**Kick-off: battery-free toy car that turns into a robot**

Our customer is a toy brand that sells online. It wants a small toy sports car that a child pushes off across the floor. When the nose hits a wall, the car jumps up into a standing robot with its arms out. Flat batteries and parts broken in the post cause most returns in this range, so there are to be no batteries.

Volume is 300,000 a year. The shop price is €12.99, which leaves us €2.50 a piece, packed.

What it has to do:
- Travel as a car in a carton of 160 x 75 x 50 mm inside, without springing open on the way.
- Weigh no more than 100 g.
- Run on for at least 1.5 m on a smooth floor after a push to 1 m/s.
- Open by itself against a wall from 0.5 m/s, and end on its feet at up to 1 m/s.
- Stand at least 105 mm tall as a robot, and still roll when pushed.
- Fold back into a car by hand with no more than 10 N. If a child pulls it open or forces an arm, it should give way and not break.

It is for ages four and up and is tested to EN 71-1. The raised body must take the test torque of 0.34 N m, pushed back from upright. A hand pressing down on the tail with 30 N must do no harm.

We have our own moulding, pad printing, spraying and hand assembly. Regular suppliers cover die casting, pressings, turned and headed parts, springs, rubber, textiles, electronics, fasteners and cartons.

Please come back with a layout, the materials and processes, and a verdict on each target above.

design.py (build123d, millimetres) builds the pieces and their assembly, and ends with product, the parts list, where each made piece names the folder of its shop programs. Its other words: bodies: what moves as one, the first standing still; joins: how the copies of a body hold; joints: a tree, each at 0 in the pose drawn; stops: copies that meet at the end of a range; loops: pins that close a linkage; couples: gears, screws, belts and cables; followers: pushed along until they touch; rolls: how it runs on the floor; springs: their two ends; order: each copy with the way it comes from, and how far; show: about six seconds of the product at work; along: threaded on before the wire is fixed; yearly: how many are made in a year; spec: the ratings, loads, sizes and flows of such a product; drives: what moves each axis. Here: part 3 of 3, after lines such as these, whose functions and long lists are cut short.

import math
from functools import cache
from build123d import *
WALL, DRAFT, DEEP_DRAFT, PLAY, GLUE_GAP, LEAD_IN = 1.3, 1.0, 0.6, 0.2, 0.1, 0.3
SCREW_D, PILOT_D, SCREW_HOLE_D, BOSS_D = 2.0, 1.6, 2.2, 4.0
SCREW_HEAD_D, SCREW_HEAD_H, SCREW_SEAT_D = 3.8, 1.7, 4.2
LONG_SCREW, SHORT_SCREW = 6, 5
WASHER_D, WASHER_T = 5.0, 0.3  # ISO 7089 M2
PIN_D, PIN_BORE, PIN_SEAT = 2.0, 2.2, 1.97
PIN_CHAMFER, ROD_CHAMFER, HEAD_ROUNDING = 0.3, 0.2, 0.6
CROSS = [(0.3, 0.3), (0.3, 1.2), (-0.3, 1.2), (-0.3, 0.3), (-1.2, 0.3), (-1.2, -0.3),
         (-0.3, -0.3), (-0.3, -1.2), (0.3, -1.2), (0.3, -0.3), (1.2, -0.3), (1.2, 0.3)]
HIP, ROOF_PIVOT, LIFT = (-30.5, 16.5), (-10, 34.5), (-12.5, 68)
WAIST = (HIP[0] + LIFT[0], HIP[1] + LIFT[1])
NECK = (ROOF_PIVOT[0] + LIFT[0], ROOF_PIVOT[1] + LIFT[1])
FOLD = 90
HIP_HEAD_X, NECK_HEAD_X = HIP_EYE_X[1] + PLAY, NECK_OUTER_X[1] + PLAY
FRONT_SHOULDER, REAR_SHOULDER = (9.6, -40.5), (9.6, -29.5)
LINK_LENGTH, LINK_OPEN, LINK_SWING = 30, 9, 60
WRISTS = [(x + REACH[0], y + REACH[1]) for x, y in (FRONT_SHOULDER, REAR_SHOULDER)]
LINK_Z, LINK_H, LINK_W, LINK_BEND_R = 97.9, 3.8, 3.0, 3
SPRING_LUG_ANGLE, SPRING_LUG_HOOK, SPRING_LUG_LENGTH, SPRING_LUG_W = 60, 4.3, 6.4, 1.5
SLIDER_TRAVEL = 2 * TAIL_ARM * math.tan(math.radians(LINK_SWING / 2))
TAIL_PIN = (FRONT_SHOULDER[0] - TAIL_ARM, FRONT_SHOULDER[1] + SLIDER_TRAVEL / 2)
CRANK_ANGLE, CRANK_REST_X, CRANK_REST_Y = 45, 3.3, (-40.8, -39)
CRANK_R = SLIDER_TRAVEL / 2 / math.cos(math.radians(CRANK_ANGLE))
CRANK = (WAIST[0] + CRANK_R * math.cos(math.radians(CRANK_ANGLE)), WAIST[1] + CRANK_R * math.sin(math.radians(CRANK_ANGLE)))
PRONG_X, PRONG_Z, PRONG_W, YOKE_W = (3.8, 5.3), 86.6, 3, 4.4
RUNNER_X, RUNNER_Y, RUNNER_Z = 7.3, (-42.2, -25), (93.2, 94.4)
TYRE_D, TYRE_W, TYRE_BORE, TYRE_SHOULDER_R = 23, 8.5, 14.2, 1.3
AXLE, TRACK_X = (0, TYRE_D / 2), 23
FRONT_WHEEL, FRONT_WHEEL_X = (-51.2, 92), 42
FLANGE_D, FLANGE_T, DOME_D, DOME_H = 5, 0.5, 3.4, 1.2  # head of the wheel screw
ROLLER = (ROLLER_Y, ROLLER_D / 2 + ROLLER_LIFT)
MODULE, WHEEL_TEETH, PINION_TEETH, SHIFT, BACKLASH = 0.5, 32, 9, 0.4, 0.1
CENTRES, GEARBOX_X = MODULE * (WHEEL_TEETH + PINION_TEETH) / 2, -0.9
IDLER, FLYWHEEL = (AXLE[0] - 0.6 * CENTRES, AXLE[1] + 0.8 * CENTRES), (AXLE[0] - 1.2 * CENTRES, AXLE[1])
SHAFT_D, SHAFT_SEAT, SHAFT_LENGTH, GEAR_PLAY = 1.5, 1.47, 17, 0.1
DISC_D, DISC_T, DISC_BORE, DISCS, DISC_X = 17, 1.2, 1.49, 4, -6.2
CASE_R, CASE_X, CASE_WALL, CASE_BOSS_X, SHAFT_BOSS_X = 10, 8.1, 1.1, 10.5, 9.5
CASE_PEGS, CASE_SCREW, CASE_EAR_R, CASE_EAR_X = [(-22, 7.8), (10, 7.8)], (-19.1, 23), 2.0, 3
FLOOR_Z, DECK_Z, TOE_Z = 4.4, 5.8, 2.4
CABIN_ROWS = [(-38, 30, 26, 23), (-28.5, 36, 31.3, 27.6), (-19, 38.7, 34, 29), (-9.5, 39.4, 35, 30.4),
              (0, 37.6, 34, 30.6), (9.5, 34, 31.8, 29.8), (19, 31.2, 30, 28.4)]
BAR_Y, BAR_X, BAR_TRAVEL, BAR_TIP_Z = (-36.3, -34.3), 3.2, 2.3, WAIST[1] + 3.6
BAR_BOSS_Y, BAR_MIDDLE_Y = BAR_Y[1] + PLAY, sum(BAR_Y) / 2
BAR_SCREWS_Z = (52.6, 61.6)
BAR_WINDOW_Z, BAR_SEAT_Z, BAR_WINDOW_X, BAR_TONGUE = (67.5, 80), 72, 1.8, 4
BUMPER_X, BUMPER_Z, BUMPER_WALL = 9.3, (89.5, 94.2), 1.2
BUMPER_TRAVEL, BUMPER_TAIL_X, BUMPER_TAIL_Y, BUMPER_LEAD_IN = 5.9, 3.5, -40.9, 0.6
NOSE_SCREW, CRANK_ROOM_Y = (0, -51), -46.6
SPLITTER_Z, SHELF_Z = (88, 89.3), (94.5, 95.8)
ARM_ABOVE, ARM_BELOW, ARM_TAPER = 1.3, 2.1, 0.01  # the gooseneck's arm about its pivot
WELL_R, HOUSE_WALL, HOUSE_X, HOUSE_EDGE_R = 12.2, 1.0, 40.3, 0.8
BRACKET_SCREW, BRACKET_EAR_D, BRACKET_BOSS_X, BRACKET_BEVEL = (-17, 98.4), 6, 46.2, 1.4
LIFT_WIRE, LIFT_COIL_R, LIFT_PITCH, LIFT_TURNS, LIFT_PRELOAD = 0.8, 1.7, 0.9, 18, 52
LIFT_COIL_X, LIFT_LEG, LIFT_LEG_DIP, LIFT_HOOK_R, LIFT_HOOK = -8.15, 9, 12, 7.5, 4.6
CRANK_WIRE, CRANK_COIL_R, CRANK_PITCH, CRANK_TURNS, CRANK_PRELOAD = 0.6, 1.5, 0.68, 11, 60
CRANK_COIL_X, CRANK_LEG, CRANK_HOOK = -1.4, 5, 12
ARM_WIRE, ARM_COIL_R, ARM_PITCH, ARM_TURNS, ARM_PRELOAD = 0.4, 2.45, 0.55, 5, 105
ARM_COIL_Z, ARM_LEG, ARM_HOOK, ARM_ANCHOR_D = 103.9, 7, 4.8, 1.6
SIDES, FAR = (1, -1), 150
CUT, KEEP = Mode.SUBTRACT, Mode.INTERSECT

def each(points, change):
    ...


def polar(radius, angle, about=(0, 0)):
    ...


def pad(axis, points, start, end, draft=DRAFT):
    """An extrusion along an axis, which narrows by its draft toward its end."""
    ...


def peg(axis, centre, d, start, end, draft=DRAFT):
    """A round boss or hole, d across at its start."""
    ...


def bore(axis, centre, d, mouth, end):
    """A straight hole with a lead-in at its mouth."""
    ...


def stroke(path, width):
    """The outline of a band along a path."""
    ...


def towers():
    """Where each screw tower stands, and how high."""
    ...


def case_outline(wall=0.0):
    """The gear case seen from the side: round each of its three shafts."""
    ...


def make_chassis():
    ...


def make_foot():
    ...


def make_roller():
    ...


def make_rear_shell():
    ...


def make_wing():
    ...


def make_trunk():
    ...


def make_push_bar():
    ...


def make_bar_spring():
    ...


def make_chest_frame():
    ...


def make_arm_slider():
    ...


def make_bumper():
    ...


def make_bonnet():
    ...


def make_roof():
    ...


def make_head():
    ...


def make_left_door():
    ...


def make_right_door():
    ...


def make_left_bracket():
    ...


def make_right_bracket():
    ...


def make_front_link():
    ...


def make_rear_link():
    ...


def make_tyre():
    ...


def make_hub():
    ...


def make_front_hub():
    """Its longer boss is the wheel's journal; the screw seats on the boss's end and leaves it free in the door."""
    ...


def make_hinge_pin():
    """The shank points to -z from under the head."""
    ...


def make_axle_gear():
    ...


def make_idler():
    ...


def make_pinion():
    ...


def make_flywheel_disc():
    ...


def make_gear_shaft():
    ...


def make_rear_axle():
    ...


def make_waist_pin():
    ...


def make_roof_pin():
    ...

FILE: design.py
def case_half(side):
    """The halves meet at x = 0. Two ears stand on the chassis and carry the pegs that locate the halves; a third takes their screw."""
    inner, ear = side * (CASE_X - CASE_WALL), side * (WALL if side > 0 else LONG_SCREW - PLAY)
    with BuildPart() as case:
        add(pad("x", case_outline(), 0, side * CASE_X))
        for y, z in CASE_PEGS:
            way = math.copysign(1, IDLER[0] - y)
            tip, root = y - way * CASE_EAR_R, y + way * 3
            add(pad("x", [(tip, DECK_Z), (tip, z + 1), (y - way, z + CASE_EAR_R), (root, z + CASE_EAR_R), (root, DECK_Z)], 0, side * CASE_EAR_X, 0))
        web = stroke([CASE_SCREW, polar(3, -37, CASE_SCREW)], BOSS_D if side > 0 else BOSS_D / 2)
        add([peg("x", CASE_SCREW, BOSS_D + 2 * PLAY, 0, ear), pad("x", web, 0, ear)])
        add(peg("x", CASE_SCREW, SCREW_HOLE_D if side > 0 else PILOT_D, 0, ear, 0), mode=CUT)
        add(pad("x", case_outline(CASE_WALL), 0, inner), mode=CUT)
        # bearings of the axle, and blind ones of the two shafts
        add(peg("x", AXLE, PIN_BORE + 2.4, inner, side * CASE_BOSS_X))
        add(bore("x", AXLE, PIN_D + GEAR_PLAY, inner, side * CASE_BOSS_X), mode=CUT)
        for centre in (IDLER, FLYWHEEL):
            add(peg("x", centre, BOSS_D, inner, side * SHAFT_BOSS_X))
            add(peg("x", centre, SHAFT_D + GEAR_PLAY, 0, side * (SHAFT_LENGTH + PLAY) / 2, 0), mode=CUT)
        for centre in CASE_PEGS:
            if side > 0:
                add(peg("x", centre, SHAFT_D, 0, 0.4 - CASE_EAR_X, 0))
            else:
                add(peg("x", centre, SHAFT_D + PLAY / 2, 0, -CASE_EAR_X, 0), mode=CUT)
    return case.part


def make_gear_case():
    return case_half(-1)


def make_gear_cover():
    return case_half(1)


# ---- Torsion springs, coiled about their own z from z = 0
def hooked(coil_r, hook_r, hook_angle, entry_angle, turns):
    """Degrees of coil, and length of the leg whose hook stands at that radius and angle."""
    return 360 * turns + (hook_angle - math.degrees(math.acos(coil_r / hook_r)) - entry_angle) % 360, math.sqrt(hook_r ** 2 - coil_r ** 2)


LIFT_ENTRY, CRANK_ENTRY, ARM_ENTRY = 90 - LIFT_LEG_DIP, 90, 90
LIFT_HOOK_ANGLE = 180 + math.degrees(math.asin((ARM_BELOW + LIFT_WIRE / 2) / LIFT_HOOK_R - ARM_TAPER))
ARM_HOOK_AT = Vector(*polar(SPRING_LUG_HOOK, SPRING_LUG_ANGLE, FRONT_SHOULDER)) - REAR_SHOULDER
ARM_HOOK_R, ARM_HOOK_ANGLE = ARM_HOOK_AT.length, math.degrees(math.atan2(ARM_HOOK_AT.Y, ARM_HOOK_AT.X))
# wire, coil radius, pitch, entry angle, fixed leg, degrees of coil, working leg, hook (negative if it points back over the coil)
LIFT_SPRING = (LIFT_WIRE, LIFT_COIL_R, LIFT_PITCH, LIFT_ENTRY, LIFT_LEG, *hooked(LIFT_COIL_R, LIFT_HOOK_R, LIFT_HOOK_ANGLE, LIFT_ENTRY, LIFT_TURNS), LIFT_HOOK)
CRANK_SPRING = (CRANK_WIRE, CRANK_COIL_R, CRANK_PITCH, CRANK_ENTRY, CRANK_LEG,
                *hooked(CRANK_COIL_R, CRANK_R, CRANK_ANGLE, CRANK_ENTRY, CRANK_TURNS), -CRANK_HOOK)
LEFT_ARM_SPRING = (ARM_WIRE, ARM_COIL_R, -ARM_PITCH, ARM_ENTRY, ARM_LEG, *hooked(ARM_COIL_R, ARM_HOOK_R, ARM_HOOK_ANGLE, ARM_ENTRY, ARM_TURNS), ARM_HOOK)


def spring_legs(d, r, pitch, entry, fixed, wrap, working, hook):
    """The fixed leg up to the coil, and the working leg from the coil to the end of its hook, which lies along the axis."""
    def at(angle, z, along=0.0):
        return Vector(*polar(along, angle + 90, polar(r, angle)), z)
    rise, up, bend = pitch * wrap / 360, math.copysign(1, pitch * hook), 2 * d
    start, knee, heel = at(entry + wrap, rise), at(entry + wrap, rise, working - bend), at(entry + wrap, rise + up * bend, working)
    return (Wire([Edge.make_line(at(entry, 0, -fixed), at(entry, 0))]),
            Wire([Edge.make_line(start, knee), Edge.make_tangent_arc(knee, knee - start, heel), Edge.make_line(heel, heel + (0, 0, up * (abs(hook) - bend)))]))


def torsion_spring(sizes):
    d, r, pitch, _, _, wrap, *_ = sizes
    legs = spring_legs(*sizes)
    with BuildPart() as spring:
        with BuildSketch(Plane.XZ):
            with Locations((r, pitch * wrap / 720)):
                Rectangle(d + 0.04, abs(pitch) * wrap / 360 + d + 0.04)
        revolve(axis=Axis.Z)
        for leg in legs:
            with BuildSketch(Plane(leg @ 0, z_dir=leg % 0)):
                Circle(d / 2)
            sweep(path=leg)
    return spring.part


def make_lift_spring():
    return torsion_spring(LIFT_SPRING)


def make_crank_spring():
    return torsion_spring(CRANK_SPRING)


def make_left_arm_spring():
    return torsion_spring(LEFT_ARM_SPRING)


def make_right_arm_spring():
    return mirror(torsion_spring(LEFT_ARM_SPRING), Plane.YZ)


# ---- Standard parts
def tapping_screw(length):
    r, head, top = SCREW_D / 2, SCREW_HEAD_D / 2, SCREW_HEAD_H - 0.05
    with BuildPart() as screw:
        with BuildSketch(Plane.XZ):
            Polygon((0, -length), (0.2, -length), (r, 1.6 - length), (r, 0), (head, 0), (head, 0.95), (1.3, top), (0, top), align=None)
        revolve(axis=Axis.Z)
        add(pad("z", each(CROSS, lambda x, y: (0.9 * x, 0.9 * y)), SCREW_HEAD_H, 0.7, 0), mode=CUT)
    return screw.part


def make_long_screw():
    return tapping_screw(LONG_SCREW)


def make_short_screw():
    return tapping_screw(SHORT_SCREW)


def make_wheel_screw():
    r, flange, pan, top = SCREW_D / 2, FLANGE_D / 2, DOME_D / 2, FLANGE_T + DOME_H
    with BuildPart() as screw:
        with BuildSketch(Plane.XZ) as section:
            Polygon((0, -LONG_SCREW), (0.2, -LONG_SCREW), (r, 1.6 - LONG_SCREW), (r, 0), (flange, 0), (flange, FLANGE_T),
                    (pan, FLANGE_T), (pan, top), (0, top), align=None)
            fillet(section.vertices().group_by(Axis.Y)[-1].sort_by(Axis.X)[-1], DOME_H * HEAD_ROUNDING)
        revolve(axis=Axis.Z)
        add(pad("z", each(CROSS, lambda x, y: (0.9 * x, 0.9 * y)), top, 0.7, 0), mode=CUT)
    return screw.part


def make_washer():
    with BuildPart() as washer:
        with BuildSketch():
            Circle(WASHER_D / 2)
            Circle(SCREW_HOLE_D / 2, mode=CUT)
        extrude(amount=WASHER_T)
    return washer.part


# ---- Places
def across(x, centre, side=1, turn=0.0):
    """A round piece on an axis across the car, its z pointing out to that side."""
    return Location(Plane((side * x, *centre), x_dir=(0, side, 0), z_dir=(side, 0, 0))) * Rot(0, 0, turn)


def link_place(shoulder, side):
    return Location((side * shoulder[0], shoulder[1], LINK_Z), (0, 0 if side > 0 else 180, 0))

def meshed(wheel_turn, wheel, pinion):
    """How a pinion stands when a wheel, turned so far, drives it."""
    line = math.degrees(math.atan2(pinion[1] - wheel[1], pinion[0] - wheel[0]))
    return line + 180 + 180 / PINION_TEETH - (wheel_turn - line) * WHEEL_TEETH / PINION_TEETH


IDLER_TURN = meshed(0, AXLE, IDLER)
PINION_TURN = meshed(IDLER_TURN, IDLER, FLYWHEEL)
WHEEL_PLACES = [across(x, centre, side, 18) for x, centre in ((TRACK_X, AXLE), (FRONT_WHEEL_X, FRONT_WHEEL)) for side in SIDES]
PIN_PLACES = [across(x, centre, side) for x, centre in ((HIP_HEAD_X, HIP), (NECK_HEAD_X, NECK)) for side in SIDES]

if __name__ == "__main__":
    tyre, hub, front_hub, hinge_pin, wheel_screw = make_tyre(), make_hub(), make_front_hub(), make_hinge_pin(), make_wheel_screw()
    front_link, rear_link, disc, shaft = make_front_link(), make_rear_link(), make_flywheel_disc(), make_gear_shaft()
    long_screw, short_screw, washer = make_long_screw(), make_short_screw(), make_washer()
    assembly = Compound(children=[
        Location() * make_chassis(),  # Chassis-1
        Location() * make_foot(),  # Foot-1
        Location() * make_rear_shell(),  # Rear shell-1
        Location() * make_wing(),  # Wing-1
        across(0, ROLLER) * make_roller(),  # Roller-1
        Location((GEARBOX_X, 0, 0)) * make_gear_case(),  # Gear case-1
        Location((GEARBOX_X, 0, 0)) * make_gear_cover(),  # Gear cover-1
        across(0, AXLE) * make_rear_axle(),  # Rear axle-1
        across(GEARBOX_X, AXLE) * make_axle_gear(),  # Axle gear-1
        across(GEARBOX_X, IDLER, 1, IDLER_TURN) * make_idler(),  # Idler-1
        across(GEARBOX_X, FLYWHEEL, 1, PINION_TURN) * make_pinion(),  # Pinion-1
        *[across(GEARBOX_X, centre) * shaft for centre in (IDLER, FLYWHEEL)],  # Gear shaft
        *[across(GEARBOX_X + DISC_X + k * DISC_T, FLYWHEEL) * disc for k in range(DISCS)],  # Flywheel disc
        *[place * hub for place in WHEEL_PLACES[:2]],  # Hub
        *[place * front_hub for place in WHEEL_PLACES[2:]],  # Front hub
        *[place * tyre for place in WHEEL_PLACES],  # Tyre
        *[across(FRONT_WHEEL_X, FRONT_WHEEL, side) * Rot(180, 0, 20) * wheel_screw for side in SIDES],  # Wheel screw
        Location() * make_trunk(),  # Trunk-1
        Location() * make_push_bar(),  # Push bar-1
        Location((0, BAR_MIDDLE_Y, BAR_SEAT_Z)) * make_bar_spring(),  # Bar spring-1
        *[Location((0, BAR_BOSS_Y, z), (-90, 0, 0)) * washer for z in BAR_SCREWS_Z],  # Washer
        across(0, WAIST) * make_waist_pin(),  # Waist pin-1
        across(CRANK_COIL_X, WAIST) * make_crank_spring(),  # Crank spring-1
        Location() * make_roof(),  # Roof-1
        across(0, ROOF_PIVOT) * make_roof_pin(),  # Roof pin-1
        Location() * make_head(),  # Head-1
        across(LIFT_COIL_X, ROOF_PIVOT) * make_lift_spring(),  # Lift spring-1
        Location() * make_chest_frame(),  # Chest frame-1
        Location() * make_bonnet(),  # Bonnet-1
        Location() * make_bumper(),  # Bumper-1
        Location() * make_arm_slider(),  # Arm slider-1
        *[link_place(FRONT_SHOULDER, side) * front_link for side in SIDES],  # Front link
        *[link_place(REAR_SHOULDER, side) * rear_link for side in SIDES],  # Rear link
        Location((*REAR_SHOULDER, ARM_COIL_Z)) * make_left_arm_spring(),  # Left arm spring-1
        Location((-REAR_SHOULDER[0], REAR_SHOULDER[1], ARM_COIL_Z)) * make_right_arm_spring(),  # Right arm spring-1
        Location() * make_left_bracket(),  # Left bracket-1
        Location() * make_right_bracket(),  # Right bracket-1
        Location() * make_left_door(),  # Left door-1
        Location() * make_right_door(),  # Right door-1
        *[place * hinge_pin for place in PIN_PLACES],  # Hinge pin
        *[Location((*centre, top - WALL), (180, 0, 0)) * long_screw for centre, top in towers()],  # Long screw
        *[Location((side * REAR_SHOULDER[0], REAR_SHOULDER[1], SHELF_Z[0]), (180, 0, 0)) * long_screw for side in SIDES],  # Long screw
        *[Location((0, BAR_BOSS_Y + WASHER_T, z), (-90, 0, 0)) * short_screw for z in BAR_SCREWS_Z],  # Short screw
        *[across(HOUSE_X - WALL, BRACKET_SCREW, side) * Rot(180, 0, 0) * long_screw for side in SIDES],  # Long screw
        across(GEARBOX_X + WALL, CASE_SCREW) * long_screw,  # Long screw-11
        Location((*NOSE_SCREW, SPLITTER_Z[0]), (180, 0, 0)) * long_screw,  # Long screw-12
    ])


# ---- The product
def made(material, finish, *names):
    return {name: {"folder": name.lower().replace(" ", "_"), "material": material, "finish": finish} for name in names}


def copies(name, *numbers):
    return [f"{name}-{n}" for n in numbers]


def joint(kind, name, on_body, moves, at, axis, **more):
    return {"name": name, "type": kind, "on": on_body, "moves": moves, "at": list(at), "axis": list(axis), **more}


def spring_ends(place, sizes, side=1):
    fixed, working = spring_legs(*sizes)
    return [list((place * Pos(side * p.X, p.Y, p.Z)).position) for p in (fixed @ 0, working @ 1)]


BLUE, BLACK, WHITE, GREY = "#0a6fe0 plastic", "#141416 plastic", "white plastic", "#85868c plastic"
UP, DOWN, FRONT, REAR, LEFT, RIGHT = [0, 0, 1], [0, 0, -1], [0, -1, 0], [0, 1, 0], [1, 0, 0], [-1, 0, 0]
ARMS = ("left", "Left", 1, 1), ("right", "Right", -1, 2)  # name, title, side, number of its copies
HUBS = [*copies("Hub", 1, 2), *copies("Front hub", 1, 2)]
LIFT_ENDS = spring_ends(across(LIFT_COIL_X, ROOF_PIVOT), LIFT_SPRING)
ARM_ENDS = {s: spring_ends(Pos(s * REAR_SHOULDER[0], REAR_SHOULDER[1], ARM_COIL_Z), LEFT_ARM_SPRING, s) for s in SIDES}
RUN, BUMPER_STRUCK = 120, BUMPER_TRAVEL - BAR_TRAVEL
RUN_TURN = math.degrees(2 * RUN / TYRE_D)


def arm_joints(name, title, s, n):
    front, rear, wrist = ((s * x, y, LINK_Z) for x, y in (FRONT_SHOULDER, REAR_SHOULDER, WRISTS[0]))
    return [joint("hinge", f"{name} shoulder", "chest", f"{name} front link", front, (0, 0, s), range=[0, LINK_SWING]),
            joint("hinge", f"{name} rear shoulder", "chest", f"{name} rear link", rear, (0, 0, s), range=[0, LINK_SWING]),
            joint("hinge", f"{name} wrist", f"{name} front link", f"{name} door", wrist, (0, 0, s), range=[-LINK_SWING, 0]),
            joint("hinge", f"{name} front wheel", f"{name} door", f"{name} front wheel", (s * FRONT_WHEEL_X, *FRONT_WHEEL), LEFT)]


def arm_loops(name, title, s, n):
    tail_slot = {"type": "slot", "along": [*polar(s, -s * LINK_SWING / 2), 0], "at": [s * TAIL_PIN[0], TAIL_PIN[1], LINK_Z]}
    return [{"between": [f"{name} front link", "arm slider"], **tail_slot, "axis": UP},
            {"between": [f"{name} rear link", f"{name} door"], "at": [s * WRISTS[1][0], WRISTS[1][1], LINK_Z], "axis": UP}]


def arm_stops(name, title, s, n):
    return [{"joint": f"{name} shoulder", "at": 0, "between": [f"Front link-{n}", "Bonnet-1"]},
            {"joint": f"{name} shoulder", "at": LINK_SWING, "between": [f"{title} door-1", "Bonnet-1"]},
            {"joint": f"{name} rear shoulder", "at": LINK_SWING, "between": [f"Rear link-{n}", "Chest frame-1"]}]


def put(names, way, travel):
    return {"put": names if isinstance(names, list) else [names], "from": way, "travel": travel}


def thread(name, *path):
    return {"put": [name], "path": [list(move) for move in path]}


def group(name, first, *steps):
    return {"group": name, "steps": [{"put": [first]}, *steps]}


def wheel_steps(n):
    return group(f"wheel {n}", HUBS[n - 1], put(f"Tyre-{n}", RIGHT if n % 2 else LEFT, 12))


def arm_steps(name, title, s, n):
    out, inward = [s, 0, 0], [-s, 0, 0]
    return [wheel_steps(n + 2),
            group(f"{name} links", f"{title} bracket-1", thread(f"Rear link-{n}", (2.4 * s, 0, 0), (0, -3.8, 0), (38 * s, 0, 0)),
                  thread(f"Front link-{n}", (7.4 * s, 0, 0), (0, 3.2, 0), (35 * s, 0, 0))),
            group(f"{name} arm", f"{title} door-1", put(f"@wheel {n + 2}", out, 14), put(f"Wheel screw-{n}", inward, 12),
                  thread(f"@{name} links", (0, 3.6, 0), (-12 * s, 0, 0)), put(f"Long screw-{n + 8}", inward, 9))]


product = {
    "name": "Transforming robot car",
    "yearly": 300000,
    "pieces": {
        **made("ABS", BLUE, "Foot", "Rear shell", "Wing", "Roof", "Bonnet", "Left door", "Right door"),
        **made("ABS", BLACK, "Chassis", "Trunk", "Head", "Chest frame", "Bumper", "Gear case", "Gear cover"),
        **made("ABS", BLACK, "Front link", "Rear link", "Left bracket", "Right bracket"),
        **made("ABS", GREY, "Hub", "Front hub"),
        **made("TPE", "black rubber", "Tyre"),
        **made("acetal (POM)", WHITE, "Axle gear", "Idler", "Pinion"),
        **made("acetal (POM)", BLACK, "Roller", "Push bar", "Arm slider"),
        **made("cold-heading steel C10C", "nickel", "Rear axle", "Gear shaft", "Hinge pin", "Waist pin", "Roof pin"),
        **made("spring steel", "steel", "Lift spring", "Crank spring", "Left arm spring", "Right arm spring", "Bar spring"),
        **made("galvanised steel DX51D", "zinc steel", "Flywheel disc"),
        "Long screw": {"bought": f"TAPPING {SCREW_D:g}x{LONG_SCREW}"},
        "Short screw": {"bought": f"TAPPING {SCREW_D:g}x{SHORT_SCREW}"},
        "Wheel screw": {"bought": f"pan washer head tapping screw {SCREW_D:g} x {LONG_SCREW}", "material": "steel", "finish": "nickel",
                        "threads": [{"male": True, "d": SCREW_D, "pitch": -0.9, "from": [0, 0, 0], "to": [0, 0, -LONG_SCREW]}]},
        "Washer": {"bought": "ISO7089 M2"},
    },
    "bodies": {
        "base": ["Chassis-1"],
        "rear wheels": ["Rear axle-1", "Axle gear-1", *copies("Hub", 1, 2), *copies("Tyre", 1, 2)],
        "idler": ["Idler-1", "Gear shaft-1"],
        "flywheel": ["Pinion-1", "Gear shaft-2", *copies("Flywheel disc", *range(1, DISCS + 1))],
        "roller": ["Roller-1"],
        "trunk": ["Trunk-1", "Waist pin-1", "Crank spring-1", "Bar spring-1", *copies("Washer", 1, 2), *copies("Short screw", 1, 2)],
        "push bar": ["Push bar-1"],
        "roof": ["Roof-1", "Head-1", "Roof pin-1", *copies("Hinge pin", 3, 4)],
        "chest": ["Chest frame-1", "Bonnet-1", "Left arm spring-1", "Right arm spring-1", *copies("Long screw", 7, 8, 12)],
        "bumper": ["Bumper-1"],
        "arm slider": ["Arm slider-1"],
        **{f"{name} {end} link": [f"{end.title()} link-{n}"] for name, _, _, n in ARMS for end in ("front", "rear")},
        **{f"{name} door": [f"{title} door-1", f"{title} bracket-1", f"Long screw-{n + 8}"] for name, title, _, n in ARMS},
        **{f"{name} front wheel": [f"Front hub-{n}", f"Tyre-{n + 2}", f"Wheel screw-{n}"] for name, _, _, n in ARMS},
    },
    "joins": [
        ["Wing-1", "Rear shell-1", "glue"], ["Head-1", "Roof-1", "glue"],  # solvent cement on their pegs
        ["Axle gear-1", "Rear axle-1", "press"], ["Idler-1", "Gear shaft-1", "press"], ["Pinion-1", "Gear shaft-2", "press"],
        *[[disc, "Gear shaft-2", "press"] for disc in copies("Flywheel disc", *range(1, DISCS + 1))],
        *[[f"Tyre-{n}", hub, "press"] for n, hub in enumerate(HUBS, 1)],  # the tyres are stretched on
        *[[hub, "Rear axle-1", "press"] for hub in HUBS[:2]],
        *[[f"Hinge pin-{n + 1}", ("Foot-1", "Roof-1")[n // 2], "press"] for n in range(4)],
        ["Waist pin-1", "Trunk-1", "press"], ["Roof pin-1", "Roof-1", "press"],
    ],
    "joints": [
        joint("hinge", "rear axle", "base", "rear wheels", (0, *AXLE), LEFT),
        joint("hinge", "idler", "base", "idler", (0, *IDLER), LEFT),
        joint("hinge", "flywheel", "base", "flywheel", (0, *FLYWHEEL), LEFT),
        joint("hinge", "roller", "base", "roller", (0, *ROLLER), LEFT),
        joint("hinge", "hip", "base", "trunk", (0, *HIP), LEFT, range=[0, FOLD], after={"bumper": BUMPER_TRAVEL}),
        joint("hinge", "waist", "trunk", "chest", (0, *WAIST), LEFT, range=[-FOLD, 0]),
        joint("hinge", "roof", "base", "roof", (0, *ROOF_PIVOT), LEFT, range=[0, FOLD]),
        joint("slide", "latch", "trunk", "push bar", (0, BAR_MIDDLE_Y, BAR_SCREWS_Z[0]), DOWN, range=[0, BAR_TRAVEL]),
        joint("slide", "bumper", "chest", "bumper", (*NOSE_SCREW, sum(BUMPER_Z) / 2), FRONT, range=[0, BUMPER_TRAVEL]),  # loose while upright
        joint("slide", "slider", "chest", "arm slider", (0, sum(RUNNER_Y) / 2, sum(RUNNER_Z) / 2), FRONT, range=[0, SLIDER_TRAVEL]),
        *[axis for arm in ARMS for axis in arm_joints(*arm)],
    ],
    "loops": [{"between": ["roof", "chest"], "at": [0, *NECK], "axis": LEFT},
              # the arm springs keep the faces of the prongs on the crank
              {"between": ["arm slider", "trunk"], "type": "slot", "along": UP, "at": [sum(PRONG_X) / 2, *CRANK], "axis": LEFT},
              *[loop for arm in ARMS for loop in arm_loops(*arm)]],
    "couples": [{"follows": "idler", "drive": "rear axle", "ratio": -WHEEL_TEETH / PINION_TEETH, "between": ["Idler-1", "Axle gear-1"]},
                {"follows": "flywheel", "drive": "idler", "ratio": -WHEEL_TEETH / PINION_TEETH, "between": ["Pinion-1", "Idler-1"]}],
    # the bar's spring holds its loop under the barb, until the bumper or the barb's lead-in pushes it back
    "followers": [{"joint": "latch", "between": ["Push bar-1", "Bumper-1", "Foot-1"], "toward": -1}],
    "drives": [],  # no motor, battery, board or cable: the flywheel and the springs store the child's push
    "stops": [{"joint": "hip", "at": 0, "between": ["Trunk-1", "Foot-1"]},
              {"joint": "hip", "at": FOLD, "between": ["Roof-1", "Chassis-1"]},
              {"joint": "bumper", "at": 0, "between": ["Bumper-1", "Chest frame-1"]},
              {"joint": "bumper", "at": BUMPER_TRAVEL, "between": ["Bumper-1", "Bonnet-1"]},
              *[stop for arm in ARMS for stop in arm_stops(*arm)]],
    "springs": [{"copy": "Lift spring-1", "from": ["base", LIFT_ENDS[0]], "to": ["roof", LIFT_ENDS[1]]},
                {"copy": "Bar spring-1", "from": ["trunk", [0, BAR_MIDDLE_Y, BAR_SEAT_Z]], "to": ["push bar", [0, BAR_MIDDLE_Y, BAR_WINDOW_Z[1]]]},
                *[{"copy": f"{title} arm spring-1", "from": ["chest", ARM_ENDS[s][0]], "to": [f"{name} front link", ARM_ENDS[s][1]]}
                  for name, title, s, _ in ARMS]],
    "rolls": {"along": FRONT, "wheels": [["rear axle", "Tyre-1", "Tyre-2"], ["roller", "Roller-1"]]},
    "order": [
        wheel_steps(1), wheel_steps(2),
        group("flywheel", "Gear shaft-2", put("Pinion-1", LEFT, 10), *[put(f"Flywheel disc-{n}", RIGHT, 9) for n in range(DISCS, 0, -1)]),
        group("idler", "Gear shaft-1", put("Idler-1", LEFT, 10)),
        group("axle", "Rear axle-1", put("Axle gear-1", LEFT, 30)),
        group("drive", "Gear case-1", put("@flywheel", LEFT, 12), put("@idler", LEFT, 18), put("@axle", LEFT, 40),
              put("Gear cover-1", LEFT, 35), put("Long screw-11", LEFT, 14), put("@wheel 1", LEFT, 10), put("@wheel 2", RIGHT, 10)),
        group("trunk", "Push bar-1", thread("Bar spring-1", (0, 0, -4.2), (0, 5, 0)), put("Trunk-1", FRONT, 12),
              put(copies("Washer", 1, 2), REAR, 8), put(copies("Short screw", 1, 2), REAR, 12), put("Crank spring-1", FRONT, 10)),
        *[step for arm in ARMS for step in arm_steps(*arm)],
        # the waist is pinned before the arms are on, and the hips before the shell, so that each pin has a straight stroke
        group("waist", "Chest frame-1", put("Bumper-1", FRONT, 18), thread("Arm slider-1", (0, 10.7, 0), (0, 0, -16)),
              put("@trunk", DOWN, 16), put("Waist pin-1", LEFT, 32)),
        group("tail", "Rear shell-1", put("Wing-1", UP, 14)),
        # the arms are put on the upturned bonnet, where their springs park them against the door stops
        group("body", "Roof-1", put("Head-1", FRONT, 10), put("Lift spring-1", DOWN, 12), put("Roof pin-1", LEFT, 34),
              put("Bonnet-1", FRONT, 24), put("Hinge pin-3", LEFT, 22), put("Hinge pin-4", RIGHT, 22),
              put(["Left arm spring-1", "Right arm spring-1"], DOWN, 12), put("@left arm", DOWN, 24), put("@right arm", DOWN, 24),
              put("@waist", DOWN, 20),
              *[thread(f"Long screw-{n + 6}", (0, 0, -40), (45 * s, 0, 0)) for _, _, s, n in ARMS],  # the trunk swings clear of the driver
              put("Long screw-12", DOWN, 14),
              thread("Foot-1", (0, 2, 0), (0, 0, -30)), put("Hinge pin-1", LEFT, 22), put("Hinge pin-2", RIGHT, 22),
              thread("@tail", (0, 3.3, 0), (0, 0, 1.3), (0, 50, 0))),
        {"put": ["Chassis-1"]}, put("Roller-1", UP, 40), put("@drive", UP, 40),
        put("@body", UP, 45), put(copies("Long screw", 5, 6), DOWN, 22), put(copies("Long screw", 1, 2, 3, 4), DOWN, 30),
    ],
    "show": [{"move": {"hip": FOLD, "bumper": BUMPER_TRAVEL}, "seconds": 1.8},
             {"move": {"roll": RUN, "left front wheel": RUN_TURN, "right front wheel": RUN_TURN}, "seconds": 1.5, "steady": True},
             {"move": {"bumper": BUMPER_STRUCK}, "seconds": 0.3},
             {"move": {"hip": 0}, "seconds": 0.9},
             {"move": {"roll": 1.5 * RUN}, "seconds": 1.5}],
    "spec": {"grams": 75, "size": [101, 91, 122],
             # the test torque of EN 71-1 against the hip's stop, and a child's hand pressing the tail down
             "loads": [{"joint": "hip", "newton_metres": 0.34}, {"on": "Rear shell-1", "newtons": 30, "way": DOWN, "at": [0, *CABIN_ROWS[4][:2]]}]},
}
